Subject: Gantry with hanging welding arm for rail-car panels

We are a small welding-equipment builder and make each machine to order for one customer, about five a year. We need a gantry that carries a six-axis laser welding arm upside down over rail-car panels. It must also cut those panels from above.

The work runs along 18 m of hall, and either head must be able to cross 3.6 m. Travel speed is 9 m/min. The arm carries 60 kg and reaches 1.8 m from its first axis to its wrist centre. The cutting head weighs up to 20 kg and needs 900 mm of vertical travel. A laser seam forgives only a few tenths of a millimetre.

We need two stations for panels up to 2.4 x 2.6 m and 1 t. Each must raise its panel 70 mm, level, and hold it if the power fails. Add a test table at least 1 m square, with our usual 28 mm holes on a 100 mm grid. Leave 3.6 m clear between the gantry's tracks.

At rest the machine must fit a bay 27 m long and 8 m wide, under a crane at 5.8 m. The floor takes 32 t in all. Expect spatter and grinding dust. If anyone has to work up on the machine, guard the place to ISO 14122-3.

These are fixed:
- tool flange to ISO 9409-1-100-6-M8
- laser fibres that must not bend tighter than 200 mm radius
- two argon cylinders, 219 mm across, that travel with the gantry
- 400 V three-phase supply

We can't machine anything longer than 6 m, and five machines a year don't justify dedicated dies or moulds.

# The design

**Eighteen metres of work in a 27 m bay**

The bay decides the layout. If the panel moved under a fixed gantry, 18 m of work would need 36 m of floor. So the portal travels, on two beds 24 m long. Each bed is four 6 m sections, our machining limit, and gives 20 m of stroke.

Welding and cutting could share the arm, but every change would mean unplugging a laser fibre in a dusty hall. I give cutting its own vertical ram on a second carriage. Both carriages share two rails and one rack on the beam's front. The arm gets 4,020 mm of stroke and the ram 4,070 mm, each with the other parked.

The bed girders are 200 x 150 x 16 mm hollow sections on sleepers 1 m apart. The moving portal comes to about 11 t on sixteen guide blocks, or 6.7 kN each. With twice that on one block at mid-span, the girder sags 13,500 x 1,000³ / (48 x 210,000 x 3.0e7) = 0.04 mm. Solid bar would be stiffer, but at 235 kg/m against 75, over 96 m, it adds 15 t to a 25 t machine and breaks the floor limit.

A ball screw can't drive this length. A 63 mm screw simply supported at its ends over 18 m whirls at about 24 rpm, and with a 20 mm lead it would have to turn at 450. I use rack and pinion on both sides, since one driven side would yaw the portal. One pinion turn is 300 mm, so a 3,000 rpm motor through 90:1 gives 167 mm/s, or 10 m/min. Accelerating 11 t at 0.5 m/s², plus 1% rolling drag, takes 6.6 kN. The two drives are rated at 8 kN each.

Five rails lie along the four bed sections, so a rail bridges every joint. Stainless tread covers shield the inner rail of each bed. The outer rail and the rack lie open, and ploughs on the saddles sweep them.

**An arm that hangs in front of its beam**

Arm, carriage and tool weigh about 1.3 t. The first axis hangs 875 mm from the beam's centre, and the arm stretched forward adds about 4 kN m, so twist matters more than sag. The beam is a closed box, 450 x 750 mm, with 25 mm flanges and 16 mm webs. Sag at mid-span is 13,000 x 5,280³ / (48 x 210,000 x 3.87e9) = 0.05 mm. Twist under 13 x 0.875 + 4 = 15 kN m is about 0.08 mrad, which moves the tool about 0.2 mm along the hall at panel height. The same plates left as an open section would have nearly 500 times less torsional stiffness.

Diaphragms are welded in from the open back, then the rear web closes the box. Rail seats and their shoulders are milled after welding, because welding pulls the plates. That rule holds for beds, beam, mast and ram. The frame is S355 plate and hollow section almost throughout, cut or sawn and welded, which needs no dies.

With the beam's underside at 3,000 mm, the arm's shoulder hangs at 2,250. The welding head focuses 430 mm below the flange. Pointing straight down at a panel 600 mm above the floor, it still works with the wrist 1.66 m out from the first axis.

The ram is a 220 x 180 x 8 mm tube on two size 30 rails, driven by a 32 x 10 ball screw. Ram and head weigh about 150 kg, so the screw carries 1.5 kN. The motor gives 7 x 2π / 0.010 x 0.9 = 4.0 kN, which I rate at 3.9, and its brake holds the ram.

**Keeping weight behind the elbow**

The links are 350, 850 and 833 mm long, which adds up to 2,033 mm at the wrist centre. I rate the 60 kg with its centre 70 mm ahead of the flange.

- **A1** turns about a vertical line and carries no weight torque. Stretched out, the arm has about 720 kg m². Reaching 128°/s in half a second takes 3.2 kN m, and the peak is 7.8.
- **A2** sees 60 x 9.81 x 1.92 = 1.13 kN m from the payload. With the arm's own weight I estimate 2.8, against 3.7 rated.
- **A3** I estimate at 0.94 kN m, against 1.8.
- **A4 and A5** each see 60 x 9.81 x 0.24 = 141 N m from the payload, against 300 and 260.
- **A6** sees about 24 N m with the load 40 mm off its axis, against 150.

Three wrist motors weigh 15 kg together. At the wrist they would sit 0.82 m ahead of the elbow. I put them about 0.45 m behind it, which takes about 190 N m off A3. The price is three concentric shafts through the forearm, with toothed belts and mitre gears. At its rating A5 asks 260 / 100 / 0.8 = 3.25 N m of its belt. On 40 teeth that is a pull of 102 N on a 15 mm belt.

Base and rotating column are ductile iron, since no joint lifts them. Link arm, forearm and wrist are A356 aluminium, since A2 lifts all of them. All are sand-cast, which suits hollow shapes at five sets a year. That asks for 2° of draft on bosses, 3 mm of stock on most machined faces, and cores that can be held. The two wrist covers are printed in nylon, so they need no mould.

Cycloidal and strain wave reducers, servos, guides, racks, process heads and screw jacks are bought.

**Cables, and light that won't bend**

If the drive cabinet stood on the floor, eleven motor cables would run through the long energy chain. I put it on a deck behind the beam. The chain then carries eight lines: mains, one signal cable, a fibre, the weld lead and four hoses. The deck needs a ladder, guard rails and an interlocked gate.

The arm's motor cables coil inside the base drum to spread the twist of A1. A small board in the connector box on the base reads the six resolvers and sends their angles out on one four-core cable. The welding fibre hangs from a spring balancer on a boom. The gas cylinders stand in a rack on the left saddle.

**Panel stations**

Each fixture stands on four screw jacks, driven by one motor through line shafts and bevel boxes. Four separate motors could drift apart and tilt the panel. The far fixture weighs about 8 kN, so with a 1 t panel the lift carries 18 kN of its rated 35. The jacks are self-locking and hold without power.

**Building and servicing it**

The bed sections are levelled and anchored first and take their racks, then they are spliced and take their rails. Saddles, columns and beam follow, then both carriages. The arm is built as a unit and bolted up under its carriage, then gets its cables and its tool. The wrist pulleys behind the elbow only slide onto their keys, so once the A6 coupling is loosened and the motor plate unscrewed, motors, belts and plate come off as one unit.

**What holds and what doesn't**

- Travel along the hall: met, 20 m for 18. Across: met, 4.02 m at least for 3.6. Speed: met, 10 m/min for 9.
- Arm reach: met, 2.03 m for 1.8. Payload of 60 kg: within every joint's rating by estimate, to be tested.
- Cutting head: 20 kg is within the Z drive's rating. Vertical travel is met at 1,000 mm for 900, and the nozzle reaches 30 mm below the fixtures' top.
- Panels: both fixtures hold them, the smaller top being 2,658 x 2,960 mm. Cutting is only just met at the near station: at the end of travel the nozzle misses the outer 530 mm of the fixture's top and covers 2,960 - 530 = 2,430 mm, so a full-size panel must lie at the inner end with its 2.4 m side along the hall. Lift: met, 80 mm for 70, level and self-locking.
- Table: met, 1,200 mm square for 1,000, with the 28 mm holes on 100 mm.
- Clear width between the tracks: met, about 4.05 m for 3.6.
- Bay: met, 24 m long, 6.95 m wide over the ladder cage and 5.12 m high over the cabinet, for 27, 8 and 5.8 m.
- Floor load: not shown. It is 25 t by estimate. The weldments may bring it nearer 28 t, and two panels add 2 t, which leaves only 2 t of the 32. The masses must be summed piece by piece before release, then confirmed by weighing.
- Tool flange, 400 V supply and two travelling cylinders: met. No piece is machined over 6 m. The castings need patterns and core boxes, but no piece needs a die or a permanent mould.
- Spatter and dust: to be tested, since the beds' outer rails and racks are swept but not covered.
- Seam accuracy: to be tested. The beam's twist alone can take about 0.2 mm. A camera tracks the seam, but reducers and guides add their own error. All of these must be summed at the laser's spot before release.
- ISO 14122-3: missed at the front. Back and ends are closed by 1,100 mm rails, the gate and the cabinet, but the beam stands only 542 mm above the deck and has no rail. It needs a top rail 1,100 - 542 = 558 mm above it and a knee rail between, both clear of the moving carriages. The gate is 610 mm high and leaves 1,100 - 610 = 490 mm open below it, where the standard allows 500 mm.
- Fibre radius: missed on the ram, at the balancer, in the floor chain, beside it and behind the cabinet. On the ram the free loop tightens to an estimated 120 mm at the top of the stroke. It needs a longer loop or a second guide. Where the supply fibre leaves the floor chain, it turns back toward the column within 270 mm, so on about 135 mm, and needs a wider turn. Behind the cabinet it has only about 160 mm of room for the quarter turn into its plug, so it bends on 160 mm at most and must leave the bundle lower down. The floor chain itself bends on 200 mm at its centre line, so a fibre lying on the inside of that bend has only 200 - 35 = 165 mm. That chain needs a radius of 250 mm, which leaves 250 - 35 = 215 mm on the inside and takes 100 mm more height. At the balancer the welding fibre turns from level to straight down within about 65 mm, so on 65 mm at most. It needs a saddle curved to at least 200 mm. The rest of its free loop is to be tested.

There are more weak spots. The welding fibre and hose pack can't follow the full turns of A1, A4 and A6, so I limit those axes in the controller. The limits are set at teaching speed with the pack fitted, before the first automatic run. The lower cross-rail blocks have an estimated static safety of only about 1.6 at the drives' peaks. Guide makers ask for at least 2 under jolts, and for more where a load hangs, as 1.3 t does here. The overhang pulls the upper blocks off their rail about as hard as it presses the lower ones on, so larger blocks for both rails must be chosen from a new load sum; they may need new rails and shoes. Forearm and link arm castings have heavy places, so the casting order asks for risers or chills there.

The model that follows doesn't have the front rails, the larger blocks, the wider floor chain, the curved balancer saddle or the wider fibre loops yet, and it can't be released without them: the arm or a person could fall, and the fibre's radius is fixed.

design.py (build123d, millimetres) builds the pieces and their assembly, and ends with product, the parts list, where each made piece names the folder of its shop programs. Its other words: bodies: what moves as one, the first standing still; joins: how the copies of a body hold; joints: a tree, each at 0 in the pose drawn; stops: copies that meet at the end of a range; couples: gears, screws, belts and cables; cables: drawn only; order: each copy with the way it comes from, and how far; show: about six seconds of the product at work; stands: false if it is held, hung or bolted down; mounted: what a wall, door or bench holds; yearly: how many are made in a year; spec: the ratings, loads, sizes and flows of such a product; drives: what moves each axis; tools: tool points with their payload; harnesses: wires and cables with their ends, holds and runs, cut to length. Part 1 of 8:

FILE: design.py
"""Gantry laser welding and cutting machine: two beds, a travelling portal, an inverted six-axis arm and a cutting ram."""
import math
from bisect import bisect
from collections import namedtuple
from contextlib import contextmanager
from functools import cache
from itertools import accumulate

from build123d import *


X, Y, Z = Vector(1, 0, 0), Vector(0, 1, 0), Vector(0, 0, 1)
CUT = Mode.SUBTRACT


def row(count, pitch, middle=0):
    return [middle + (k - (count - 1) / 2) * pitch for k in range(count)]


def grid(xs, ys):
    return [(x, y) for x in xs for y in ys]


def polar(radius, angle):
    return radius * math.cos(math.radians(angle)), radius * math.sin(math.radians(angle))


def ring(count, circle):
    return [polar(circle / 2, 360 * (k + 0.5) / count) for k in range(count)]


def face(x, y, z, normal=Z, along=None):
    """A work plane through a point."""
    return Plane((x, y, z), along or (Y if abs(normal.X) > 0.9 else X), normal)


# ---------------------------------------------------------------- materials and finishes
STEEL, SHEET, STAINLESS, SHAFTING = "structural steel S355", "steel DC01", "stainless steel 304", "hardened shaft steel"
IRON, CAST_ALLOY, ALLOY = "ductile iron", "aluminium A356", "aluminium 6061-T6"
RED, WHITE, ORANGE, BLACK = "#b21f24 paint", "#d9dfe0 paint", "#e06a1e paint", "#1d2024 paint"
GREY, YELLOW, BLUE, BRIGHT = "#6f7774 paint", "#d9b814 paint", "#1f45b5 paint", "steel"

# ---------------------------------------------------------------- standard parts
CLEAR = {3: 3.4, 4: 4.5, 5: 5.5, 6: 6.6, 8: 9, 10: 11, 12: 13.5, 16: 17.5, 20: 22}
PITCH = {3: 0.5, 4: 0.7, 5: 0.8, 6: 1, 8: 1.25, 10: 1.5, 12: 1.75, 16: 2, 20: 2.5}
HEAD = {3: 5.5, 4: 7, 5: 8.5, 6: 10, 8: 13, 10: 16, 12: 18, 16: 24, 20: 30}  # ISO 4762
KEY = {3: 2.5, 4: 3, 5: 4, 6: 5, 8: 6, 10: 8, 12: 10, 16: 14, 20: 17}
PLAY, PRESS, HUB_PRESS, RING_PRESS, LEAD = 0.05, 0.03, 0.05, 0.01, 0.5
EDGE_BREAK = 0.3  # on the cut edges that a hand meets
SLOT_ROOM = 2
Guide = namedtuple("Guide", "width height screw sink top block_width block_length holes block_screw")
GUIDE_45 = Guide(45, 38, 12, 17, 70, 86, 140, 60, 10)  # ISO 12090 size 45
GUIDE_30 = Guide(28, 26, 8, 12, 45, 60, 100, 40, 8)  # ISO 12090 size 30
RAIL_PITCH, RACK_PITCH = 105, 125
DATUM, DOWEL_FIT, BIG_DOWEL, SMALL_DOWEL = 5, 0.02, (12, 35), (6, 16)  # the shoulder that each rail and bed rack is set against, and ISO 2338 pins
TOOTH_PITCH, PINION_TEETH, RACK_WIDTH, RACK_BACK, RACK_LINE, RACK_SINK = 10, 30, 29, 26, 15, 9
PINION_R, PINION_SPAN = TOOTH_PITCH * PINION_TEETH / (2 * math.pi), (70, 98)
SPLINE_D, SPLINE_MODULE, SPLINE_TEETH = 32, 1.25, 24  # DIN 5480 W32 x 1.25 x 24: 85 MPa on the flanks at 16 kN
GEARBOX_LENGTH, GEARBOX_PILOT, GEARBOX_FLANGE, GEARBOX_RATIO = 175, 130, 15, 90
GEARBOX_SCREWS = [polar(82.5, a) for a in (0, 90, 180, 270)]
Servo = namedtuple("Servo", "name square length flange pilot circle screw shaft reach sockets")
MAIN_SERVO = Servo("Main servo", 190, 285, 14, 180, 215, 12, 32, 58, (-22, 22))  # IEC 60072 FF215
ELBOW_SERVO = Servo("Elbow servo", 184, 195, 14, 180, 215, 12, 32, 58, (-22, 22))
WRIST_SERVO = Servo("Wrist servo", 96, 170, 10, 80, 100, 6, 16, 40, (-16, 16))  # IEC 60072 FF100
TRAVEL_SERVO = Servo("Travel servo", 130, 260, 12, 110, 145, 8, 24, 50, (0,))
SLIDE_SERVO = Servo("Slide servo", 130, 220, 12, 110, 145, 8, 24, 50, (0,))
SOCKET, SOCKET_BACK, SOCKET_RISE = 28, 55, 20
BUFFER_REACH, BUFFER_ROD, BUFFER_SCREWS = 210, 30, grid([0], row(2, 96))
BUMPER, POST_STUD = 40, 10
Chain = namedtuple("Chain", "width height pitch path")  # path: straight lengths and (radius, angle) bends from the carried end
CHAIN_FOOT, CHAIN_CLAMP, ANCHOR_T = 45, 100, 4

# ---------------------------------------------------------------- beds
X_TRAVEL, BED_LENGTH, BED_SECTIONS = 20000, 6000, 4
BED_MIDDLE = 4600
BED_INSIDE, BED_HEIGHT, TREAD_WIDTH, TREAD_T, TREAD_LENGTH, SKIRT_T, PANEL_GAP = 2030, 450, 490, 4, 2000, 3, 4
SLEEPER, SLEEPER_X, SLEEPER_PITCH = (940, 200, 30), 2535, 1000
GIRDER, GIRDER_WALL, GIRDER_X = (200, BED_LENGTH, 150), 16, (2370, 2865)
SEAT_T, RAIL_SEAT, RACK_SEAT, RAIL_SEAT_HOLES, RAIL_SEAT_LENGTH = 20, (-40, 30), (-30, 10), 19, 1950  # edges from the line of screws
SEAT_TOP = SLEEPER[2] + GIRDER[2] + SEAT_T
X_RAIL_X, X_RAILS, X_RAIL_HOLES = (2370, 2910), 5, 44  # five rails on four sections, so that a rail bridges each joint
SPLICE, SPLICE_SCREWS, SPLICE_PINS, LEVELLERS = (400, 80, 20), (-160, -50, 50, 160), row(2, 210), grid((-285, 450), [0])
X_RACK_X, X_RACK_LENGTH, X_RACK_SCREWS = 2793, 2000, row(16, RACK_PITCH)
POST_T, TREAD_SCREWS, SKIRT_SCREWS = 15, (70, 350), (90, 400)
JOINER, JOINER_SCREWS, TREAD_LINES, ENGRAVED = (150, 40, 6), row(2, 100), row(4, 90, 255), 0.3
TREAD_FOLD = [(0, -TREAD_T / 2), (TREAD_WIDTH - TREAD_T / 2, -TREAD_T / 2), (TREAD_WIDTH - TREAD_T / 2, -40)]
SKIRT_FOLD = [(26, 10), (SKIRT_T / 2, 10), (SKIRT_T / 2, 444), (26, 444)]
BUFFER_STAND, BUFFER_STAND_X = (200, 315, 25), 2615
TROUGH, TROUGH_WALL, TROUGH_X, TROUGH_Y = (200, 5500, 160), 8, 3160, 3900  # its walls guide both runs of the chain
GLIDE_BAR, GLIDE_BARS, GLIDE_SCREWS, GLIDE_FOOT = (2740, 30, 64), grid(row(2, TROUGH[1] / 2), row(2, 110)), row(3, 1100), 13

# ---------------------------------------------------------------- saddles and columns
SADDLE_Y, SADDLE_LENGTH = 590, 2420
SOLE, SOLE_Z = (640, SADDLE_LENGTH, 27), SEAT_TOP + GUIDE_45.top
COLUMN_X, SADDLE_WIDTH, SADDLE_TOP, SADDLE_DECK_T, SADDLE_WALL_T = 2640, 440, 475, 20, 15
SADDLE_FLOOR = SOLE_Z + SOLE[2]
SADDLE_WALL_HEIGHT, SADDLE_WALL_X = SADDLE_TOP - SADDLE_DECK_T - SADDLE_FLOOR, (2537.5, 2852.5)
SADDLE_OUTSIDE = COLUMN_X + SADDLE_WIDTH / 2
X_BLOCK_Y, X_DRIVE = (-500, 400, 900, 1680), (X_RACK_X - PINION_R, 1160)
X_RANGE = [BED_MIDDLE - SADDLE_Y - X_TRAVEL / 2, BED_MIDDLE - SADDLE_Y + X_TRAVEL / 2]
FOOT_T, CAP_T, BEAM_Z = 20, 25, 3000
COLUMN_Z = SADDLE_TOP + FOOT_T
COLUMN_HEIGHT = BEAM_Z - CAP_T - COLUMN_Z
COLUMN, COLUMN_WALL, COLUMN_Y = (320, 450, COLUMN_HEIGHT), 16, 225
FOOT_LENGTH, FOOT_SCREWS = 1650, grid(row(2, 376), row(8, 220))
RIB_WIDTH, RIB_HEIGHT, RIB_FOOT, RIB_TOP, RIB_T = 280, 1495, 545, 20, 12
CAP, CAP_X, CAP_SCREWS = (1080, 470, CAP_T), 2330, grid(row(2, 1010), row(3, 160))
BRACE_REACH, BRACE_DEPTH, BRACE_WIDTH, BRACE_WALL = 570, 200, 320, 10
REAR_COLUMN, REAR_WALL, REAR_Y = (320, 300, COLUMN_HEIGHT), 12, 1470
REAR_FOOT_LENGTH, REAR_FOOT_Y, REAR_FOOT_SCREWS = 500, 1530, grid(row(2, 376), row(3, 210))
REAR_CAP, REAR_CAP_X, REAR_CAP_SCREWS = (680, 320, CAP_T), 2530, grid(row(2, 610), row(2, 180))
REAR_GUSSET = (140, 400)
CHAIN_ARM_Y = -20
PLOUGH_T, PLOUGH_SCREWS, OILER_Z, OILER_SCREWS = 8, grid((2725, 2935), [SOLE_Z + SOLE[2] / 2]), 255, grid(row(2, 70), [0])
TRAVEL_SWITCH_AT, TRAVEL_SWITCH_SCREWS = (sum(SADDLE_WALL_X) / 2, 328), grid(row(2, 90), [0])
X_CHAIN, X_CHAIN_Z = Chain(180, 70, 125, [7050, (200, 180), 3050]), 444

# ---------------------------------------------------------------- beam and rear structure
BEAM, BEAM_WALL, BEAM_FLANGE = (5900, 450, 750), 16, 25  # a box of four plates
BEAM_ROOM = (BEAM[1] - 2 * BEAM_WALL, BEAM[2] - 2 * BEAM_FLANGE)
BEAM_MIDDLE, BEAM_TOP = BEAM_Z + BEAM[2] / 2, BEAM_Z + BEAM[2]
DIAPHRAGM_T, DIAPHRAGMS, BEAM_END_T = 12, row(8, 660), 20
BEAM_SEAT_HOLES, BEAM_SEAT_LENGTH = 18, 1880
Y_RAIL_Z, Y_RAIL_LENGTH, Y_RAIL_SCREWS = (3084, 3680), 5660, row(3 * BEAM_SEAT_HOLES, RAIL_PITCH)  # the lower blocks lie close over their tongues, with their screws astride the bracket floor
Y_PINION_Z, Y_RACK_LENGTH, Y_RACK_SCREWS, RACK_BAR = 3418, 1800, row(14, RACK_PITCH), (1790, 60, 30)
STRIP_Y, STRIP_T, STRIP_LENGTH, STRIP_COUNT, STRIP_SCREWS = -120, 3, 1180, 5, row(2, 760)
STRIPS = {"Middle strip": (3440, 3660, 3565), "Lower strip": (3025, 3396, 3280)}  # bottom, top, stand-off
STRIP_RIB, STRIP_RIB_SCREWS = (-STRIP_Y - STRIP_T, 126, 20), row(2, 80)
TOP_STRIP_FOLD, TOP_STRIP_SCREW_Y = [(STRIP_Y + STRIP_T / 2, -50), (STRIP_Y + STRIP_T / 2, 48), (25, 48), (25, STRIP_T / 2), (70, STRIP_T / 2)], 54
Y_BUFFER_Y, Y_BUFFER_Z, END_LUG_T, END_LUG_SCREWS = -95, row(2, 630, BEAM_MIDDLE), 20, (70, 130)
SWITCH_Z, SWITCH_SCREWS = 3480, (45, 75)
LIGHT_AT, LIGHT_ARM_Z, LIGHT_ARM_SCREWS, LIGHT_ARM_T, LIGHT_ARM_FOLD = (-3120, 45), 3590, (30, 60), 6, [(3, -22), (3, 31), (195, 31)]
REAR_BEAM, TIE, TIE_WALL, TIE_X = (5740, 300, 200), (200, 870, 150), 10, (-2760, -900, 900, 2760)
BEARER, BEARER_WALL, BEARER_X = (60, TIE[1], 60), 4, [(a + b) / 2 for a, b in zip(TIE_X, TIE_X[1:])]  # under the deck
DECK_Z, DECK, DECK_Y, DECK_X = BEAM_Z + REAR_BEAM[2], (2866, 1220, 8), 1090, row(2, 2870)
DECK_TOP, DECK_SCREWS = DECK_Z + DECK[2], grid((-535, 1325), (-420,)) + grid((-1200, -535, 400), (REAR_Y - DECK_Y,))
RAILING_TUBE, RAILING_WALL, RAILING_TOP, KNEE_Z, TOE_BOARD = 40, 4, DECK_TOP + 1100, DECK_TOP + 550, (5, 100)  # ISO 14122-3, behind the beam
RAILING_Y, RAILING_END, RAILING_POSTS, END_POSTS, END_RAIL = 1745, 2890, row(5, 1200, -380), {-1: (600, 1235), 1: (535, 1005)}, 510
RAILING_FOOT, RAILING_FOOT_Z, RAILING_SCREWS = (120, 60, 10), 3146, grid(row(2, 84), [0])
GATE, GATE_FRAME, GATE_HINGES, GATE_SWITCH_Z = (673, 610), 60, (3860, 4180), 3900
LEAF_T, KNUCKLE, HINGE_SIDE, HINGE_LEAF_SCREWS = 6, 7, 12, grid([-50], row(2, 20))  # door and gate, and the hinge pin from their face and edge
CABINET, CABINET_AT, CABINET_T, CABINET_PLATE_T = (620, 900, 1800), (2450, 1250), 2, 8
FRONT_WINDOW, REAR_WINDOW = (-190, 270, 200, 640), (-120, 200, 60, 370)
CABINET_FOLDS = {side: [(-300, side * 449), (309, side * 449), (309, 0)] for side in (-1, 1)}
CABINET_POST, CABINET_POSTS, PLINTH = (20, 30, CABINET[2]), grid(row(2, 580), row(2, 866)), (CABINET[0], 60, 100)
CABINET_MOUTH, DOOR_GAP, DOOR_HINGES, LOCK_AT, LATCH_SCREWS = CABINET_FOLDS[1][0][0], 3, row(3, 700, CABINET[2] / 2), (0, 420), grid(row(2, 9), [0])
COOLER, COOLER_Z, COOLER_SCREWS, AIR_WINDOWS = (400, 950, 260), 1200, grid(row(2, 340), row(2, 880)), [(-140, 140, z - 100, z + 100) for z in row(2, 560)]
CABINET_SCREWS, STACK_SCREWS = grid((-230, 190), (-400, 410)), grid([-245], row(4, 220))
PANEL, PANEL_AT, PANEL_SCREWS, EARTH_AT = (90, 450, 750), (2815, 1375), grid(row(2, 60), row(2, 480)), (2480, 750)  # valve panel beside the cabinet
FEEDER, FEEDER_Y, FEEDER_SCREWS = (260, 200, 300), -50, grid(row(2, 200), row(2, 140))  # under the tower's roof
LAMP_X, LAMP_Y, LAMP_SCREWS = row(2, 2140), 90, grid(row(2, 50), [65])
Y1_CHAIN, Y1_CHAIN_Y, Y1_CHAIN_Z = Chain(220, 70, 90, [1400, (250, 180), 1130]), 195, 4286
Y2_CHAIN, Y2_CHAIN_Y, Y2_CHAIN_Z = Chain(100, 70, 125, [2060, (250, 180), 280]), 525, 3744  # good for a stroke of 4120
CABLE_COVER_X, CABLE_COVER_LENGTH, CABLE_COVER_SCREWS = 870, 550, grid(row(3, 225), [135])
CABLE_COVER_Y, CABLE_COVER_FOLD = Y1_CHAIN_Y, [(-116, 0), (-116, 180), (116, 180), (116, 1), (150, 1)]

# ---------------------------------------------------------------- carriages and ram
CARRIAGE_Y, CARRIAGE_T, CARRIAGE_Z = -160, 30, (2910, 3695)
SHOE_Y, SHOE_T, TONGUE, TONGUE_Z = -SEAT_T - GUIDE_45.top, 24, (140, 16, 30), (3005, 3680)
SHOE_SINK = 11
ARM_X, ARM_Y, ARM_Z = -205, -650, 3065
ARM_PLATE_WIDTH, ARM_BLOCKS, Y1_DRIVE_X = 780, row(2, 620), -5
BRACKET_WIDTH, BRACKET_FRONT, BRACKET_FLOOR_T, BRACKET_T, BRACKET_EAVE, BRACKET_TOP = 620, -980, 37, 15, 3470, 3610
BRACKET_LENGTH, BRACKET_BEVEL = CARRIAGE_Y - BRACKET_FRONT, BRACKET_TOP - BRACKET_EAVE
BRACKET_LID_T, BRACKET_LID_SCREWS, LID_LUG = 4, grid(row(2, 360), (70, 345)), (135, 40, 20)
LUG_SCREWS = [(BRACKET_FRONT + LID_LUG[2] / 2, z + v) for _, z in BRACKET_LID_SCREWS[:2] for v in row(2, 20)]
TOWER_X, TOWER_WIDTH, TOWER_FRONT, TOWER_DEPTH, TOWER_T, TOWER_SLOT = 30, 300, -330, 160, 10, (4015, 4100)
TOWER_TOP = Y1_CHAIN_Z - Y1_CHAIN.height / 2
Y1_CHAIN_X = -115
BOOM_ROOT, BOOM_Z, BOOM_LENGTH, BOOM_D, BOOM_WALL, BOOM_ANGLE, BOOM_POST_D = (35, -930), 3712, 1165, 40, 3, -109.5, 50
BALANCER_AT, BALANCER_DROP, FIBRE_D, COUPLER, BASE_HOLDER_X = 1130, 500, 14, (120, 30), -185
RAM_CARRIAGE_X, RAM_PLATE_WIDTH, RAM_BLOCKS, Y2_DRIVE_X, BUMPER_Z = 2400, 660, row(2, 480), 220, 3300
Y_STOP = BEAM[0] / 2 + END_LUG_T - BUFFER_REACH
Y1_RANGE = [-Y_STOP + ARM_BLOCKS[1] + TONGUE[0] / 2 - ARM_X, RAM_CARRIAGE_X - RAM_PLATE_WIDTH / 2 - BUMPER - ARM_PLATE_WIDTH / 2 - ARM_X]
Y2_RANGE = [Y1_RANGE[0] - Y1_RANGE[1], Y_STOP - RAM_BLOCKS[1] - TONGUE[0] / 2 - RAM_CARRIAGE_X]
RAM_X, MAST, MAST_WALL, MAST_Z = 2275, (250, 180, 2000), 10, 2740
MAST_Y, MAST_FRONT, MAST_MIDDLE = CARRIAGE_Y - MAST[1] / 2, CARRIAGE_Y - MAST[1], MAST_Z + MAST[2] / 2
RAM, RAM_WALL, RAM_Z, RAM_CAP_T, Z_RANGE = (220, 180, 2310), 8, 1340, 20, [-510, 490]  # the nozzle goes 30 below the fixtures' top
MAST_SEAT, MAST_SEAT_T, SPOT_FACE = (-25, 15), 14, 2
Z_RAIL_Y = MAST_FRONT - MAST_SEAT_T
RAM_SEAT_Y, RAM_SEAT_Z = Z_RAIL_Y - GUIDE_30.top, (3290, 3635)  # milled across the back of the welded ram, for its four blocks
RAM_Y, RAM_TOP = RAM_SEAT_Y + SPOT_FACE - RAM[1] / 2, RAM_Z + RAM[2]
Z_RAILS, Z_RAIL_LENGTH, Z_RAIL_MIDDLE, Z_RAIL_SCREWS, Z_BLOCK_Z = row(2, 120), 1400, 3460, row(17, 80), (3350, 3580)
Z_STOP, Z_STOP_SCREWS = (200, 50, 20), row(3, 60)
RAM_LUG, RAM_LUG_SCREWS = (40, 60, 50), grid([0], row(2, 30))  # its bumper meets the stop 30 ahead of the lower blocks
RAM_LUG_Z = MAST_Z + Z_STOP[2] - Z_RANGE[0] + BUMPER + RAM_LUG[1] / 2
SHELF_Z, SHELF_T, MOTOR_SHELF_Z, MOTOR_SHELF_T, SHELF_WIDTH, SHELF_NOSE, Z_BUMPER = 4200, 25, 4355, 15, 200, 72, (72, 0)
NUT_SCREWS, SUPPORT_SCREWS, SCREW_LENGTH = ring(4, 65), ring(4, 86), 1150
COVER_T, COVER_DEPTH, COVER_BACK, COVER_SCREW_Y = 3, 120, -295, -308
RAM_COVERS = {"Ram housing": (-600, 2740, 4190, 4), "Ram top cover": (-570, 4192, 4610, 2)}  # front, bottom, top, screws a side
HOOD_Z, HOOD_SCREWS = 4612, grid((-290, -210), (50,))
HOOD_OUTLINE = [(-570, 0), (-165, 0), (-110, 125), (380, 125), (380, 205), (-340, 205)]
OUTRIGGER, OUTRIGGER_X, OUTRIGGER_Z, LIGHT_WALL = (80, 725, 80), 2340, 4690, 6
Y2_CHAIN_X, MAST_CABLE_HOLES, RAM_FIBRE_HOLDER = 1950, [(0, 4600), (-75, 4628)], (-85, -10)
GUARD_BORE, GUARD_D, GUARD_CUFF, GUARD_LEG, GUARD_R, GUARD_ANGLE = 22, 28, 24, 68, 240, 70  # the fibre hangs from it, down the front of the ram
SIDE_CHAIN, SIDE_CHAIN_AT = Chain(150, 70, 70, [40, (190, 72), 430, (230, 62), 40]), (2490, -215, 4590)
RAM_HOLDER_Z = 1850
OIL_BLOCKS, OIL_SCREWS, OIL_TANK_AT, TARGET_AT = grid([-215], (2910, 4135)), grid([0], row(2, 50)), (TOWER_FRONT + 21, 4195), (-2430, 3200)
CUT_HEAD_X, CUT_HEAD_Z, CUT_HEAD_SCREWS, CUT_PLATE = -30, 1400, grid(row(2, 100), row(2, 70)), (130, 130, 15)

# ---------------------------------------------------------------- ladder, gas rack, controls
LADDER_X, LADDER_Y, LADDER_WIDTH, STILE, STILE_Z = -2965, 905, 600, (60, 10, 3860), 340
RUNG_D, RUNG_WALL, RUNG_Z = 25, 4, row(11, 280, 1900)
HOOP, HOOP_LEG, HOOP_Z, CAGE_BAR = (6, 50), 440, (1915, 2540, 3175, 3680, 4165), (6, 30, 2300)
LADDER_BAR, LADDER_BAR_Z, LADDER_SCREWS = (75, LADDER_WIDTH, 30), (380, 3100), row(2, 400)
RACK_TUBE, RACK_WALL, RACK_X, RACK_Y, RACK_TOP, RACK_FLOOR, RACK_LOW = 50, 3, (-3245, -2885), (-355, 255), 1200, 60, 330
RACK_SCREW_Z, CYLINDER_D, CYLINDER_X, CYLINDER_Y = (405, 435), 219, -3090, (-190, 90)  # 40 litre cylinders
YOKE_T, YOKE_SLOT, KEEPER_X = 6, 230, -140  # the cylinders are rolled in from outside, behind a bar
PENDANT_Z, PENDANT_SCREWS, HAND_CONTROL_AT, HAND_CONTROL_SCREWS = 1210, grid(row(2, 100), (-165,)), (75, 800), grid([0], row(2, 200))

# ---------------------------------------------------------------- where cable holders stand
COLUMN_HOLDER_Z, REAR_BEAM_HOLDERS = (1250, 2650), (2000, 1000, 0, -1000, -2400)
FEED_HOLDERS = [(2250, CABLE_COVER_Y), (1400, CABLE_COVER_Y), (350, CABLE_COVER_Y), (-490, Y1_CHAIN_Y)]
LIGHT_HOLDERS, GLAND_X, GLAND_Y, GLAND = grid((2150, 1400, 350, -700, -1750, -2750), [390]), row(2, 1760), (LAMP_Y + 70, 420), (12, 1.5)  # under and on the beam
DECK_HOLDERS = [(2100, 690), (1100, 640), (270, Y2_CHAIN_Y)]
TROUGH_HOLDER_Y, SADDLE_HOLDERS = TROUGH_Y - 20, (1050, -560)

# ---------------------------------------------------------------- work tables
TABLE, TABLE_AT, TABLE_TOP, TABLE_SIDE, TABLE_T, TABLE_HOLE, TABLE_GRID = 1200, (14, -2090), 780, 200, 20, 28, 100
LEG_D, LEG_PITCH, LEG_FOOT = 80, 1080, 70
WORK = {"Backing plate": (800, 240, 40), "Workpiece": (600, 200, 20)}
CLAMPS = [(-250, -150, 90), (-50, 150, -90), (-50, -150, 70), (150, -150, 120)]
FIXTURE_TOP, FIXTURE_LENGTH, FIXTURE_T, FIXTURE_TUBE, FIXTURE_WALL, JACK_HEIGHT, JACK_SCREWS = 600, 3000, 12, (80, 120), 8, 468, grid([0], row(2, 130))
JACK_PLATE, JACK_FOOT_SCREWS = (380, 260, 25), grid(row(2, 220), row(2, 150))
JACK_BODY, JACK_TIE, EYE_D, EYE_T = 205, (100, 1156, 120), 130, 20
LIFT_STROKE, LINE_AT, LINE_HEX, LIFT_MOTOR_X, BEVEL_NOSE = 80, (50, 90), 30, 400, (80, 140)  # from a jack's spindle toward the middle
QUILL_R, QUILL_GEAR_R, QUILL_HUB, SET_SCREW = 22, 28.5, 30, 20  # hollow shafts, each with a hub and set screw
TIE_SCREW, FIXTURE_SINK, KERB, STRAP, STRAP_X = (30, 115), 6.5, 20, (40, 8, 100), row(2, 1080)
FIXTURES = {"Far": (3000, 2380), "Near": (2700, -5700)}  # width, middle

# ---------------------------------------------------------------- arm: x forward, z away from its mounting face
SHOULDER, UPPER_ARM, ELBOW_OFFSET, FOREARM, HAND = (350, 815), 850, 145, 820, 170
POSE = {"A1": 70, "A2": -84, "A3": 96, "A4": -5, "A5": -102, "A6": 0}
LIMITS = {"A1": (-185, 185), "A2": (-135, 35), "A3": (-120, 158), "A4": (-350, 350), "A5": (-119, 119), "A6": (-350, 350)}
Bolts = namedtuple("Bolts", "points size")
Reducer = namedtuple("Reducer", "name flange_d flange body spigot back height output case_bolts output_bolts through hollow offset sleeve ratio")
A1_GEAR = Reducer("A1 reducer", 430, 25, 370, 12, 12, 120, 320, Bolts(ring(16, 402), 12), Bolts(ring(12, 250), 16), False, 80, -135, 60, 160)
A2_GEAR = Reducer("A2 reducer", 295, 25, 245, 20, 80, 60, 215, Bolts(ring(16, 273), 12), Bolts(ring(12, 170), 16), False, 0, 0, 50, 201)
A3_GEAR = Reducer("A3 reducer", 245, 20, 200, 20, 65, 45, 170, Bolts(ring(12, 226), 10), Bolts(ring(10, 130), 12), False, 0, 0, 50, 161)
A4_GEAR = Reducer("A4 reducer", 180, 15, 140, 10, 10, 55, 125, Bolts([polar(82, a + b) for a in (90, 270) for b in row(4, 20)], 8), Bolts(ring(8, 100), 8), True, 0, 0, 50, -100)
A5_GEAR = Reducer("A5 reducer", 158, 10, 128, 2, 2, 36, 112, Bolts([polar(72, a) for a in range(0, 360, 45)], 6), Bolts(ring(8, 88), 8), True, 0, 0, 30, -100)  # both runs of its belt pass between the case screws
A6_GEAR = Reducer("A6 reducer", 124, 10, 94, 12, 55, 30, 80, Bolts(ring(8, 110), 6), Bolts(ring(6, 44), 8), False, 0, 0, 24, -80)
MOTOR_SEAL, SEAL_GAP, PILOT_LENGTH, REGISTER = 78, 2.4, 3, 3.3  # O-ring under each main motor
STOCK, DRAFT, END_DRAFT = 3, math.tan(math.radians(2)), math.tan(math.radians(1.2))
BASE_FLANGE_D, BASE_FLANGE, BASE_BOSS, DRUM_D, DRUM_WALL, DRUM_TOP, BASE_DECK = 630, 24, 42, 520, 14, 482, (348, 370)
BASE_SCREWS = [polar(298, a + b) for a in (45, 135, 225, 315) for b in (-10, 10)]
BASE_PINS = grid([0], row(2, 596))
STOP_D, STOP_CORE, STOP_COLLAR, STOP_GRIP = 44, 34, 4, 24  # steel end stops in polyurethane sleeves, each on an M16 screw of class 12.9
STOP_PAD, A1_LUG_R = face(0, -266, 330, -Y), 277  # on the -y side of the drum
TOGGLE_LENGTH, TOGGLE_SLOT, TOGGLE_SWING, TOGGLE_T, TOGGLE_LIFT, TOGGLE_PIVOT = 157, 70, 20, 15, 5, 30  # it lets A1 pass half a turn and stops it at 186 degrees
TOGGLE_PLAY = 0.6  # on each face: the plate is left as rolled, and painted
PAD_X, PAD_Z, PAD_SCREWS, PAD_HOLE = -272, 150, grid(row(2, 130), row(2, 130)), 110
BOX, BOX_WALL, BOX_Z, BOX_PLATE_T, BOX_LID_SCREWS = (300, 280, 100), 10, 200, 5, grid(row(2, 290), row(2, 180))
BOARD, BOARD_AT, BOARD_SCREWS, BOARD_LIFT = (160, 90, 1.6), (0, 75), grid(row(3, 75), row(2, 80)), 8
RESOLVER_SOCKETS, SUPPLY_SOCKET = grid(row(6, 23, -6), [28]), (-66, -28)
INLETS, INLET_SCREWS, INLET_WINDOW = {"motor": (70, -20), "data": (-70, -20)}, grid(row(2, 32), row(2, 130)), (36, 112)  # Han 24 B cut-out
DISC_D, DISC_Z, DISC_RIM, COLUMN_FLOOR, CAST_WALL = 590, BASE_DECK[1] + A1_GEAR.height, 18, 522, 14
COLUMN_ROWS = [(500, -286, 270, -235, 245, 2.3, 0), (560, -284, 305, -175, 232, 2.5, 0), (640, -240, 385, -92, 205, 2.9, 0), (720, -100, 440, -84, 172, 3, 0), (800, 90, 455, -80, 150, 3, 0), (880, 220, 450, -74, 135, 3, 0)]
COLUMN_LUGS = [(150, 195, 720), (-70, 225, 630), (210, 228, 570)]
SHOULDER_D, A2_SEAT, A2_MOTOR, A2_BULKHEAD, A2_MOUTH, MOTOR_WELL = 326, -90, 60, 30, 172, 280
A2_STOP_R, A3_STOP_R, LUG_D, EAR, EAR_SEAT = 205, 175, 50, (46, 48), 104
LINK_FACE, LINK_BACK, LINK_OUTSIDE, LINK_WALL = A2_SEAT - A2_GEAR.height, -175, -300, 22
LINK_ROWS = [(-160, -240, -125, -150, 150, 3.5, 0), (10, -298, -125, -160, 160, 3.5, 0), (150, -332, -145, -146, 146, 3.5, 0), (300, -346, -168, -122, 122, 3.5, 0), (500, -348, -172, -108, 108, 3.5, 0),
             (670, -338, -168, -114, 114, 3.5, 0), (840, -298, -135, -132, 132, 3.5, 0), (982, -245, -135, -125, 125, 3.5, 0)]
LINK_LUGS = [(A2_STOP_R, -102), (UPPER_ARM - A3_STOP_R, -117)]  # along the link, and where each ends
Hub = namedtuple("Hub", "z d rim opening lid gear")
HUBS = {"Shoulder lid": Hub(0, 336, -96, 230, 270, A2_GEAR), "Elbow lid": Hub(UPPER_ARM, 284, -111, 184, 224, A3_GEAR)}
LID_T, LINK_HOLDERS, LINK_HOLDER_Y = 3, (290, 560), -352
HUB_PIN_SUNK = 16  # how deep the dowel of a hub sits in the reducer's output
PRESSURE_RING_T, DRESS_D, DRESS_OFFSET = 8, 54, 62  # the dress pack's conduit has a bore of 48
A3_SEAT, A3_MOTOR, A3_BULKHEAD, ELBOW_D = LINK_FACE + A3_GEAR.height, 100, 78, 272
HOUSING_BACK, HOUSING_FRONT = -330, 490
HOUSING_ROWS = [(-336, 70, 220, -162, 162, 5, 0), (-275, 68, 222, -158, 158, 5, 0), (-205, 52, 226, -104, 104, 3.6, 0), (-70, -30, 232, -94, 94, 3, 0), (60, -45, 235, -92, 92, 2.6, 0),
                (180, 20, 232, -86, 86, 2.3, 0), (300, 66, 222, -76, 76, 2, 0), (400, 76, 214, -69, 69, 2, 0), (475, 77, 213, -68, 68, 2, 0)]
MOTOR_PITCH, MOTOR_PLATE, MOTOR_SPACER, MOTOR_PLATE_SCREWS = 105, (324, 150, 12), 55, grid((-64, -41, 41, 64), (-68, 68))
BELT_PITCH, BELT_WIDTH, BIG_TEETH, WRIST_TEETH, BELT_PLANES = 5, 16, 40, 40, (14, 34)  # HTD 5M
BRIDGE_Z, BRIDGE, BRIDGE_SCREWS, BRIDGE_HOLE, KEEPER_T = 55, (80, 110, 10), grid([0], row(2, 90)), 54, 3
A4_TUBE, A5_TUBE, A6_SHAFT = (34, 3.5, 807), (20, 2.5, 933), (12, 1003)  # diameter, wall, length
A4_TUBE_END = 20  # past the A4 flange
STEADY_BUSH, A6_STEADIES, A5_STEADY = 16, row(4, 265, 500), 480  # from the A5 tube's nose; the three shafts whirl above 6500 rpm and run to 4330
GEAR_SHIM, A4_SEAL, WRIST_RING = (12, 17, 2), (20, 28, 4), 70
WRIST_BACK, WRIST_SIDE, WRIST_R, NECK_R, NECK_X, FORK, FORK_ROOT = HOUSING_FRONT - FOREARM + A4_GEAR.height, 88, 86, 54, -205, 66, -115
A5_APEX, A6_APEX, MITRE_TEETH, MITRE_R, MITRE_SPAN = -215, -155, 24, 24, (16, 42)
PIN_D, MITRE_PIN, A4_PIN, SOLID_PIN = 3.5, 36, -16, (-14, 14)  # spring pins, from the cone's apex and from the A4 flange
DRIVE_KEY, KEY_SINK, KEY_AT = (16, 5, 3), 1.9, 13  # DIN 6885-3 key near the rear end of each tube
BELT_SET, IDLER_D, IDLER_THROW, BELT_T = 0.3, 28, 3, 1.8  # the wrist motors slide, and the idlers turn on eccentrics, to tension the belts
IDLER_AT = {"A5": (85, 15.5), "A6": (80, 20)}  # from the driving pulley, deep in the span: the eccentric gives or takes 1.9 of belt
CARTRIDGE_D, CARTRIDGE_FOOT, CARTRIDGE_FLANGE, CARTRIDGE_SCREWS, PULLEY_Y = 55, 44, 5, ring(4, 66), 102
CARTRIDGE_PLAY = 0.03  # off the cartridge: it slides into the fork, and into the swing's floating bearing
WRIST_COVER_HEIGHT, WRIST_COVER_SCREWS = 36, grid((-98,), (-56, 56)) + grid((-185,), (-45, 45))
SWING_D, SWING_SIDE, SWING_FRONT = 124, 62, 120
A5_PADS = grid([0], row(2, 104))  # on the root of the fork
FLANGE_D, FLANGE_T, FLANGE_RECESS, FLANGE_SCREWS, FLANGE_PIN = 125, 20, (63, 10), ring(6, 100), (50, 0)  # ISO 9409-1-100-6-M8
CUTOUT_HEIGHT, CUTOUT_SCREWS, CUTOUT_PINS, HEAD_PLATE_T, HEAD_PLATE_X = 55, ring(4, 56), grid(row(2, 56), [0]), 15, 130
HEAD_ARM_T, HEAD_ARM_SCREWS, HEAD_ARM_PINS, HEAD_ARM_SINK, HEAD_SLOT_DEPTH = 20, row(3, 36), row(2, 36), 9, 10
OPTICS_X, FOCUS_Z = 200, 430
HEAD_TOOLS = {"Welding head": (50, 90), "Seam camera": (150, 110), "Arc torch": (225, 150), "Wire nozzle": (-35, 120)}  # across and down the head plate
TOOL_SCREWS, TOOL_PINS, OPTICS_SCREWS, OPTICS_PINS = grid([0], (-5, 30)), grid([0], (-28, 12)), grid(row(2, 50), (0, 60)), grid([0], (-5, 65))
ARC_LEAD, STICK_OUT, TORCH_KNEE = 3, 16, (-100, 150, -5)  # the neck passes behind the camera's line of sight

# ---------------------------------------------------------------- list of pieces
PIECES = {}


def made(name, material, finish, **more):
    def enter(function):
        PIECES[name] = {"folder": function.__name__.removeprefix("make_"), "material": material, "finish": finish, **more}
        return cache(function)
    return enter


def bought(name, sold_as, finish, grams, material="steel", **more):
    def enter(function):
        PIECES[name] = {"bought": sold_as, "finish": finish, "material": material, "grams": grams, **more}
        return cache(function)
    return enter


def threads(plane, points, size, depth, male=False):
    """The threads of a bought part, from a plane inward."""
    return [{"male": male, "d": size, "pitch": PITCH[size], "from": plane.from_local_coords((*p, 0)), "to": plane.from_local_coords((*p, -depth))} for p in points]


# ---------------------------------------------------------------- features, each added to the part that is being built
def rect(x0, x1, y0, y1):
    return [(x0, y0), (x1, y0), (x1, y1), (x0, y1)]


def slab(outline, thickness, plane=Plane.XY, mode=Mode.ADD):
    """A polygon extruded to both sides of its plane."""
    with BuildSketch(plane) as sketch:
        Polygon(*outline, align=None)
    extrude(sketch.sketch, thickness / 2, both=True, mode=mode)


def block(x0, x1, y0, y1, z0, z1, radius=0, mode=Mode.ADD):
    with BuildSketch(face((x0 + x1) / 2, (y0 + y1) / 2, z0)) as sketch:
        RectangleRounded(x1 - x0, y1 - y0, radius) if radius else Rectangle(x1 - x0, y1 - y0)
    extrude(sketch.sketch, z1 - z0, mode=mode)


def rod(d, z0, z1, points=((0, 0),), plane=Plane.XY, mode=Mode.ADD):
    with BuildSketch(plane.offset(z0)) as sketch:
        with Locations(*points):
            Circle(d / 2)
    extrude(sketch.sketch, z1 - z0, mode=mode)


def turned(profile, plane=Plane.XY, mode=Mode.ADD):
    """A profile of (radius, height) revolved about the plane's normal."""
    with BuildSketch(Plane(plane.origin, plane.x_dir, -plane.y_dir)) as sketch:
        Polygon(*profile, align=None)
    revolve(sketch.sketch, Axis(plane.origin, plane.z_dir), mode=mode)


def holes(d, points=((0, 0),), plane=Plane.XY, depth=None):
    """Holes from a plane inward, or right through."""
    with Locations(plane), Locations(*points):
        Cylinder(d / 2, depth, align=(Align.CENTER, Align.CENTER, Align.MAX), mode=CUT) if depth else Hole(d / 2)


def tapped(size, points, plane, depth):
    """Blind threads, with three pitches of core hole under them."""
    holes(size, points, plane, depth)
    holes(round(size - PITCH[size], 1), points, plane, depth + 3 * PITCH[size])


def drilled(d, plane, depth):
    """A blind hole with the drill's point."""
    turned([(0, 1), (d / 2, 1), (d / 2, -depth), (0, -depth - 0.3 * d)], plane, CUT)


def keyed(d, z0, z1, mode=Mode.ADD):
    """A shaft end with its DIN 6885 key, or the bore for it."""
    width = {16: 5, 24: 8, 32: 10}[round(d)]
    rod(d, z0, z1, mode=mode)
    block(0, d / 2 + 0.3 * width, -width / 2, width / 2, z0, z1, mode=mode)


def splined(z0, z1, mode=Mode.ADD, less=0):
    """The output shaft of a gearbox, or the bore for it."""
    tip, share = (SPLINE_D - less) / 2, 360 / SPLINE_TEETH
    tooth = [(tip - SPLINE_MODULE, -0.42), (tip, -0.1), (tip, 0.1), (tip - SPLINE_MODULE, 0.42)]
    slab([polar(r, (k + part) * share) for k in range(SPLINE_TEETH) for r, part in tooth], z1 - z0, face(0, 0, (z0 + z1) / 2), mode)


def dowel_holes(dowel, points, plane=Plane.XY, depth=None, tight=False):
    """Reamed holes: the pin is pressed into the tight one."""
    holes(dowel[0] + (-DOWEL_FIT if tight else DOWEL_FIT), points, plane, depth)


Slot = namedtuple("Slot", "dowel plane depth")  # its mouth; it runs along the plane's x, toward the pilot or dowel that it works with


def dowel_slots(slots):
    """Milled slots: a dowel in one holds the angle, and leaves the distance free."""
    for slot in slots:
        with BuildSketch(slot.plane) as sketch:
            SlotCenterToCenter(SLOT_ROOM, slot.dowel[0] + DOWEL_FIT)
        extrude(sketch.sketch, -slot.depth, mode=CUT)


def sunk_holes(size, points, plane, sink):
    """Counterbored holes for cap screws."""
    holes(CLEAR[size], points, plane)
    holes(HEAD[size] + 1.5, points, plane, sink)


def pin_hole(z):
    holes(PIN_D, plane=face(0, 0, z, X))


def groove(radius, z, width):
    turned(rect(radius, radius + 5, z, z + width), mode=CUT)


def key_seat(d, z):
    """The floor of a drive key's seat on a shaft along z."""
    return face(d / 2 - KEY_SINK, 0, z, X, Z)


def drive_key(plane=Plane.XY, oversize=0, mode=Mode.ADD):
    with BuildSketch(plane) as sketch:
        SlotOverall(DRIVE_KEY[0], DRIVE_KEY[1] + oversize)
    extrude(sketch.sketch, DRIVE_KEY[2], mode=mode)


def keyway_top(d):
    return d / 2 + DRIVE_KEY[2] - KEY_SINK + 0.3


def keyway(d, length):
    block(0, keyway_top(d), -(DRIVE_KEY[1] + PLAY) / 2, (DRIVE_KEY[1] + PLAY) / 2, 0, length, mode=CUT)


def box_tube(size, wall, axis):
    """A hollow section with the given overall size, about its middle."""
    plane, (w, h, length) = {"X": (Plane.YZ, (size[1], size[2], size[0])), "Y": (Plane.XZ, (size[0], size[2], size[1])), "Z": (Plane.XY, size)}[axis]
    with BuildSketch(plane) as sketch:
        RectangleRounded(w, h, 2 * wall)
        RectangleRounded(w - 2 * wall, h - 2 * wall, wall, mode=CUT)
    extrude(sketch.sketch, length / 2, both=True)


def folded(line, thickness, length, plane):
    """Sheet folded along a middle line, with an inside radius of 1.5 thicknesses."""
    with BuildSketch(plane) as sketch:
        with BuildLine():
            FilletPolyline(*line, radius=2 * thickness)
        trace(line_width=thickness)
    extrude(sketch.sketch, length / 2, both=True)


Seat = namedtuple("Seat", "name plane d raw depth fit", defaults=(False,))  # a round machined face or bore: its floor, and the hole that is cast there


def machined(seats):
    for seat in seats:
        r = seat.d / 2
        mouth = [(r, seat.depth - LEAD), (r + LEAD, seat.depth)] if seat.fit else [(r, seat.depth)]
        turned([(0, 0), (r, 0), *mouth, (0, seat.depth)], seat.plane, CUT)


def plate_bore(name, d, plane, thickness):
    """A fitted bore right through a plate, led in from the plane's side."""
    return Seat(name, plane.offset(-thickness - LEAD), d, d - 2, thickness + LEAD, True)


def boss(d, length, plane, mode=Mode.ADD):
    """A cast boss or pocket that narrows away from its plane."""
    turned([(0, 0), (d / 2, 0), (d / 2 - DRAFT * length, length - 3), (d / 2 - DRAFT * length - 3, length), (0, length)], plane, mode)


def roofed(point, way, pull, reach):
    """Drafts a flat end of a casting that looks along way: it falls away to both sides of the parting."""
    fall = END_DRAFT * reach
    slab([(-reach, -fall), (0, 0), (reach, -fall), (reach, 10), (-reach, 10)], 2 * reach, Plane(point, pull, pull.cross(way)), CUT)


def cast_round(profile, plane, pull):
    """A turned shape whose axis lies in the parting, with both ends drafted."""
    (r0, z0), (r1, z1) = profile[0], profile[-1]
    with BuildPart(mode=Mode.PRIVATE) as body:
        turned([(0, z0 - 1), (r0, z0 - 1), *profile, (r1, z1 + 1), (0, z1 + 1)], plane)
        for z, way in ((z0, -plane.z_dir), (z1, plane.z_dir)):
            roofed(plane.origin + plane.z_dir * z, way, pull, max(profile)[0] + 5)
    add(body.part)


def barrel(d, z0, z1, plane, pull):
    cast_round([(d / 2, z0), (d / 2, z1)], plane, pull)


# ---------------------------------------------------------------- sculpted bodies
def loft_section(x, y0, y1, z0, z1, n, mid, slope, side):
    """The outline across X at x: y0 to y1 wide at height mid, z0 to z1 high. n: 2 an ellipse, 3 full, 6 nearly square; (above, below) if they differ. Both halves lean in from mid by slope, the draft."""
    y, half, edges = (y0 + y1) / 2, (y1 - y0) / 2, []
    for high, power in zip((z1 - mid, z0 - mid), n if isinstance(n, tuple) else (n, n)):
        if abs(high) < 1e-6:
            edges.append(Edge.make_line((x, y1, mid), (x, y0, mid)))
            continue
        lean = min(slope * abs(high), 0.6 * half)
        turns = [k * math.pi / 400 for k in range(401)]
        rise = [abs(math.sin(t)) ** (2 / power) if 0 < k < 400 else 0 for k, t in enumerate(turns)]
        fine = [Vector(x, y + (half - lean * r) * math.copysign(abs(math.cos(t)) ** (2 / power), math.cos(t)), mid + high * r) for t, r in zip(turns, rise)]
        run = [0, *accumulate((b - a).length for a, b in zip(fine, fine[1:]))]
        spots = [(bisect(run, s := run[-1] * k / 12) - 1, s) for k in range(1, 12)]
        points = [fine[0], *(fine[i] + (fine[i + 1] - fine[i]) * ((s - run[i]) / (run[i + 1] - run[i])) for i, s in spots), fine[-1]]
        ways = [Vector(0, -lean, way * high).normalized() * (run[-1] / 12) for way in (1, -1)]
        edges.append(Edge.make_spline(points, ways, parameters=list(range(13)), scale=False))
    return Wire([edges[side < 0], Edge.make_line((x, y0, mid), (x, y1, mid))] if side else edges)

def rounded(s, depth, how):
    """Rows that close the end s over depth: a "dome", a barrel about "y" or "z" (which narrows at its tip, for draft), or "flat" with an edge of that radius."""
    x, y0, y1, z0, z1, n, mid = s
    y, out = (y0 + y1) / 2, []
    for f in (0.12, 0.2, 0.3, 0.4, 0.5, 0.6, 0.7, 0.8, 0.87, 0.93, 0.97, 0.99, 1):
        fy, fz = {"dome": (f, f), "y": (1, f), "z": (f, 1 - (1 - f) ** 4 * 1.3), "flat": (1, 1)}[how]
        edge = abs(depth) * (1 - f) * (how == "flat")
        out.append((x + depth * (1 - math.sqrt(1 - f * f)), y + (y0 - y) * fy + edge, y + (y1 - y) * fy - edge, mid + (z0 - mid) * fz + edge, mid + (z1 - mid) * fz - edge, n, mid))
    return out


def even(rows):
    """Rows at even steps, on curves that pass through the given ones and never overshoot them: a loft through uneven sections bulges."""
    flat = [(*r[:5], *(r[5] if isinstance(r[5], tuple) else (r[5], r[5])), r[6]) for r in rows]
    steps = [math.hypot(b[0] - a[0], max(abs(v - u) for u, v in zip(a[1:5], b[1:5]))) for a, b in zip(flat, flat[1:])]
    rates = [[(v - u) / h for u, v in zip(a, b)] for a, b, h in zip(flat, flat[1:], steps)]
    slopes = [rates[0], *([2 * p * q / (p + q) if p * q > 0 else 0 for p, q in zip(a, b)] for a, b in zip(rates, rates[1:])), rates[-1]]
    out, count = [], min(max(round(sum(steps) / 15), 20), 40)
    for i in range(count):
        s, k = i * sum(steps) / (count - 1), 0
        while k < len(steps) - 1 and s > steps[k]:
            s, k = s - steps[k], k + 1
        t, h = s / steps[k], steps[k]
        r = [(1 + 2 * t) * (1 - t) ** 2 * a + t * (1 - t) ** 2 * h * p + t * t * (3 - 2 * t) * b + t * t * (t - 1) * h * q for a, b, p, q in zip(flat[k], flat[k + 1], slopes[k], slopes[k + 1])]
        out.append((*r[:5], (r[5], r[6]), r[7]))
    return out


def laid(rows, wall, start, end, past):
    rows = [(*r[:5], r[5] if len(r) > 5 else 2.5, r[6] if len(r) > 6 else (r[3] + r[4]) / 2) for r in rows]
    if wall:
        slope = lambda k, i: (rows[min(k + 1, len(rows) - 1)][i] - rows[max(k - 1, 0)][i]) / (rows[min(k + 1, len(rows) - 1)][0] - rows[max(k - 1, 0)][0])
        rows = [(r[0], *(r[i] + wall * math.hypot(1, slope(k, i)) * (1 if i % 2 else -1) for i in range(1, 5)), *r[5:]) for k, r in enumerate(rows)]
    for way, how in ((1, start), (-1, end)):
        first, rest = (rows[0], rows[1:]) if way > 0 else (rows[-1], rows[-2::-1])
        first = (first[0] + way * (wall if how else -past * bool(wall)), *first[1:])
        rows = ((rounded(first, way * max(how[0] - wall, 1), how[1]) if how else [first]) + rest)[::way]
    return even(rows)


def sculpted(rows, wall=0.0, start=None, end=None, side=0, past=1.0, draft=1.5, at=Plane.XY):
    """A smooth solid along X through rows (x, y0, y1, z0, z1, n, mid); n and mid may be left off; mid = z0 (a flat bottom) is for solid bodies with square or dome ends only.
    start, end: (depth, "dome", "y", "z" or "flat") closes that end inside the first or last x, round or with an edge radius, and the next row lies further in than depth; None cuts it square and leaves it open.
    With wall: the room inside, which runs past an open end. side: 1 or -1 gives only what lies above or below mid; a room then reaches 1 past it, so that a half shell is the one less the other. at: where X, Y and Z lie."""
    rows = [(*r[:6], r[6] - side * bool(wall)) for r in laid(rows, wall, start, end, past)]
    near = [(rows[max(k - 1, 0)], rows[min(k + 1, len(rows) - 1)]) for k in range(len(rows))]
    steep = [min(math.hypot(1, max(abs(b[1] - a[1]), abs(b[2] - a[2])) / (b[0] - a[0])), 4) for a, b in near]
    return Solid.make_loft([at * loft_section(*r, math.tan(math.radians(draft)) * s, side) for r, s in zip(rows, steep)])


# ---------------------------------------------------------------- screws, bearings, holders
@cache
def make_cap_screw(size, length):
    r, head = size / 2, HEAD[size] / 2
    with BuildPart() as part:
        turned([(0, -length), (r, -length), (r, 0), (head, 0), (head, 0.9 * size), (0.9 * head, size), (0, size)])
        with BuildSketch(Plane.XY.offset(size)):
            RegularPolygon(KEY[size] / 2, 6, major_radius=False)
        extrude(amount=-0.55 * size, mode=CUT)
    return part.part


@cache
def make_button_screw(size, length):
    r, high = size / 2, 0.55 * size
    with BuildPart() as part:
        turned([(0, -length), (r, -length), (r, 0), (1.75 * r, 0), (1.65 * r, 0.35 * high), (0.8 * r, high), (0, high)])
        with BuildSketch(Plane.XY.offset(high)):
            RegularPolygon(size / 3, 6, major_radius=False)
        extrude(amount=-0.65 * high, mode=CUT)
    return part.part


BEARINGS = {"6001": (12, 28, 8), "6901": (12, 24, 6), "6704": (20, 27, 4), "6804": (20, 32, 7), "6806": (30, 42, 7), "6809": (45, 58, 7), "6811": (55, 72, 9)}


@cache
def make_bearing_ring(number, which):
    bore, outside, width = BEARINGS[number]
    split = (bore + outside) / 4 + (PLAY if which == "outer" else 0)
    edge = (outside if which == "outer" else bore - RING_PRESS) / 2  # the bore at the tight end of its tolerance
    with BuildPart() as part:
        turned([(edge, 0), (split, 0), (split, width / 4), (split + 1, width / 2), (split, 3 * width / 4), (split, width), (edge, width)])
    return part.part


def holder_foot(rise):
    """Thread, its length and the stem's diameter: tall posts are stouter."""
    return (POST_STUD, 12, 23) if rise > 100 else (8, 8, 16)


@cache
def make_cable_holder(bore, rise):
    """A hinged clamp on a stem with a stud; the cable runs along x, at the height rise."""
    stud, length, stem = holder_foot(rise)
    with BuildPart() as part:
        rod(stud, -length, 0)
        rod(stem, 0, rise - bore / 2)
        rod(bore + 10, -12, 12, plane=face(0, 0, rise, X))
        holes(bore, plane=face(0, 0, rise, X))
    return part.part


@cache
def make_twin_holder(bore, rise):
    """A cable holder with a second clamp beside the first, for the dress pack."""
    with BuildPart() as part:
        add(make_cable_holder(bore, rise))
        block(-12, 12, bore / 2, DRESS_OFFSET, rise - 12, rise + 12)
        rod(DRESS_D + 10, -12, 12, [(DRESS_OFFSET, 0)], face(0, 0, rise, X))
        holes(DRESS_D, [(DRESS_OFFSET, 0)], face(0, 0, rise, X))
    return part.part


@cache
def make_o_ring(bore, cord=3):
    with BuildPart() as part:
        Torus((bore + cord) / 2, cord / 2)
    return part.part


@cache
def make_shaft_seal(bore, outside, width):
    with BuildPart() as part:
        turned([(bore / 2 + 1, 0), (outside / 2 + PRESS, 0), (outside / 2 + PRESS, width), (bore / 2 + 1, width), (bore / 2, width / 2)])  # the lip as it sits on its shaft
    return part.part


@cache
def make_spacer_ring(bore, outside, length):
    with BuildPart() as part:
        turned(rect(bore / 2 + PLAY, outside / 2, 0, length))
    return part.part


@cache
def make_dowel(d, length):
    with BuildPart() as part:
        rod(d, 0, length)
        chamfer(part.edges().filter_by(GeomType.CIRCLE), d / 10)
    return part.part


@bought("Levelling screw", "ISO4026 M16x40", "blackened steel", 50)
def make_levelling_screw():
    with BuildPart() as part:
        rod(16, -40, 0)
        slab(ring(6, 9.2), 12, mode=CUT)
    return part.part


@bought("Star knob", "star knob 40 with M8 x 14 stud to DIN 6336", "black plastic", 30, "PA6", threads=threads(Plane.XY, [(0, 0)], 8, 14, male=True))
def make_star_knob():
    with BuildPart() as part:
        turned([(0, -14), (4, -14), (4, 0), (9, 0), (9, 13), (20, 16), (20, 25), (0, 25)])
        rod(10, 12, 25, ring(7, 44), mode=CUT)
    return part.part


@cache
def make_spring_pin(length):
    r = (PIN_D + HUB_PRESS) / 2  # as it sits in its hole, without the slot
    with BuildPart() as part:
        turned([(1, 0), (r - 0.3, 0), (r, 0.6), (r, length - 0.6), (r - 0.3, length), (1, length)])
    return part.part


@bought("Oil plug", "headless screw plug M12 with sealant coat", "zinc steel", 8, threads=threads(Plane.XY, [(0, 0)], 12, 12, male=True))
def make_oil_plug():
    with BuildPart() as part:
        rod(12, -12, 0)
        slab(ring(6, 6.9), 12, mode=CUT)
    return part.part


@bought("Bumper", "rubber buffer 40 x 40 with M8 stud", "black rubber", 70, "rubber NBR", threads=threads(Plane.XY, [(0, 0)], 8, 12, male=True))
def make_bumper():
    with BuildPart() as part:
        turned([(0, -12), (4, -12), (4, 0), (BUMPER / 2, 0), (BUMPER / 2, BUMPER - 3), (BUMPER / 2 - 3, BUMPER), (0, BUMPER)])
    return part.part


@bought("Buffer", "flanged polyurethane end buffer with plunger, 2 kJ", "#b02a5a paint", 3200)
def make_buffer():
    with BuildPart() as part:
        block(-40, 40, -60, 60, -12, 0, 10)
        turned([(0, -85), (22, -85), (26, -60), (38, -55), (38, 0), (BUFFER_ROD / 2, 0), (BUFFER_ROD / 2, BUFFER_REACH), (0, BUFFER_REACH)])
        holes(CLEAR[10], BUFFER_SCREWS)
    return part.part


# ---------------------------------------------------------------- linear guides, racks, ball screw
def rail_outline(guide, gap=0):
    w, h = guide.width / 2 + gap, guide.height
    side = [(w, 0), (w, 0.3 * h), (w - 0.15 * h, 0.45 * h), (w - 0.15 * h, 0.6 * h), (w, 0.75 * h), (w, h + gap)]
    return side + [(-y, z) for y, z in reversed(side)]


def block_screws(guide):
    return grid(row(2, guide.holes), row(2, guide.holes))


def rail(guide, length, screws):
    with BuildPart() as part:
        slab(rail_outline(guide), length, Plane.YZ)
        holes(CLEAR[guide.screw], grid(screws, [0]))
        holes(HEAD[guide.screw] + 2, grid(screws, [0]), face(0, 0, guide.height), guide.sink)
    return part.part


def guide_block(guide):
    with BuildPart() as part:
        block(-guide.block_length / 2, guide.block_length / 2, -guide.block_width / 2, guide.block_width / 2, guide.height / 4, guide.top)
        slab(rail_outline(guide, PLAY), guide.block_length, Plane.YZ, CUT)
    return part.part


@bought("X rail", "profile guide rail size 45 x 4620 with cover strip", BRIGHT, 48100)
def make_x_rail():
    return rail(GUIDE_45, X_RAIL_HOLES * RAIL_PITCH, row(X_RAIL_HOLES, RAIL_PITCH))


@bought("Y rail", "profile guide rail size 45 x 5660", BRIGHT, 58900)
def make_y_rail():
    return rail(GUIDE_45, Y_RAIL_LENGTH, Y_RAIL_SCREWS)


@bought("Z rail", "profile guide rail size 30 x 1400", BRIGHT, 6300)
def make_z_rail():
    return rail(GUIDE_30, Z_RAIL_LENGTH, Z_RAIL_SCREWS)


@bought("Guide block 45", "four-row linear ball guide block size 45 with wipers, scrapers and oil store", BRIGHT, 3600, threads=threads(face(0, 0, GUIDE_45.top), block_screws(GUIDE_45), 10, 18))
def make_guide_block_45():
    with BuildPart() as part:
        add(guide_block(GUIDE_45))
        holes(10, block_screws(GUIDE_45), face(0, 0, GUIDE_45.top), 18)
    return part.part


@bought("Guide block 30", "four-row linear ball guide block size 30 with wipers, scrapers and oil store", BRIGHT, 1000, threads=threads(face(0, 0, GUIDE_30.top), block_screws(GUIDE_30), 8, 14))
def make_guide_block_30():
    with BuildPart() as part:
        add(guide_block(GUIDE_30))
        holes(8, block_screws(GUIDE_30), face(0, 0, GUIDE_30.top), 14)
    return part.part


RACK_SET = "hardened and ground rack and pinion set, pitch 10, 30 teeth"
MODULE, FLANK = TOOTH_PITCH / math.pi, math.radians(20)


def rack(length, screws):
    """The pitch line is the x axis, and the teeth point to +y."""
    root, tip = TOOTH_PITCH / 4 + 1.25 * MODULE * math.tan(FLANK), TOOTH_PITCH / 4 - MODULE * math.tan(FLANK)
    tooth = [(root, -1.25 * MODULE), (tip, MODULE), (-tip, MODULE), (-root, -1.25 * MODULE)]
    teeth = [(x + u, v) for x in reversed(row(length // TOOTH_PITCH, TOOTH_PITCH)) for u, v in tooth]
    with BuildPart() as part:
        slab([(-length / 2, -RACK_BACK), (length / 2, -RACK_BACK), (length / 2, -1.25 * MODULE), *teeth, (-length / 2, -1.25 * MODULE)], RACK_WIDTH, face(0, 0, RACK_WIDTH / 2))
        with Locations(*[(x, -RACK_LINE, RACK_WIDTH) for x in screws]):
            CounterBoreHole(CLEAR[8] / 2, 7.5, RACK_SINK)
    return part.part


@bought("X rack", RACK_SET, BRIGHT, 11600)
def make_x_rack():
    return rack(X_RACK_LENGTH, X_RACK_SCREWS)


@bought("Y rack", RACK_SET, BRIGHT, 10400)
def make_y_rack():
    return rack(Y_RACK_LENGTH, Y_RACK_SCREWS)
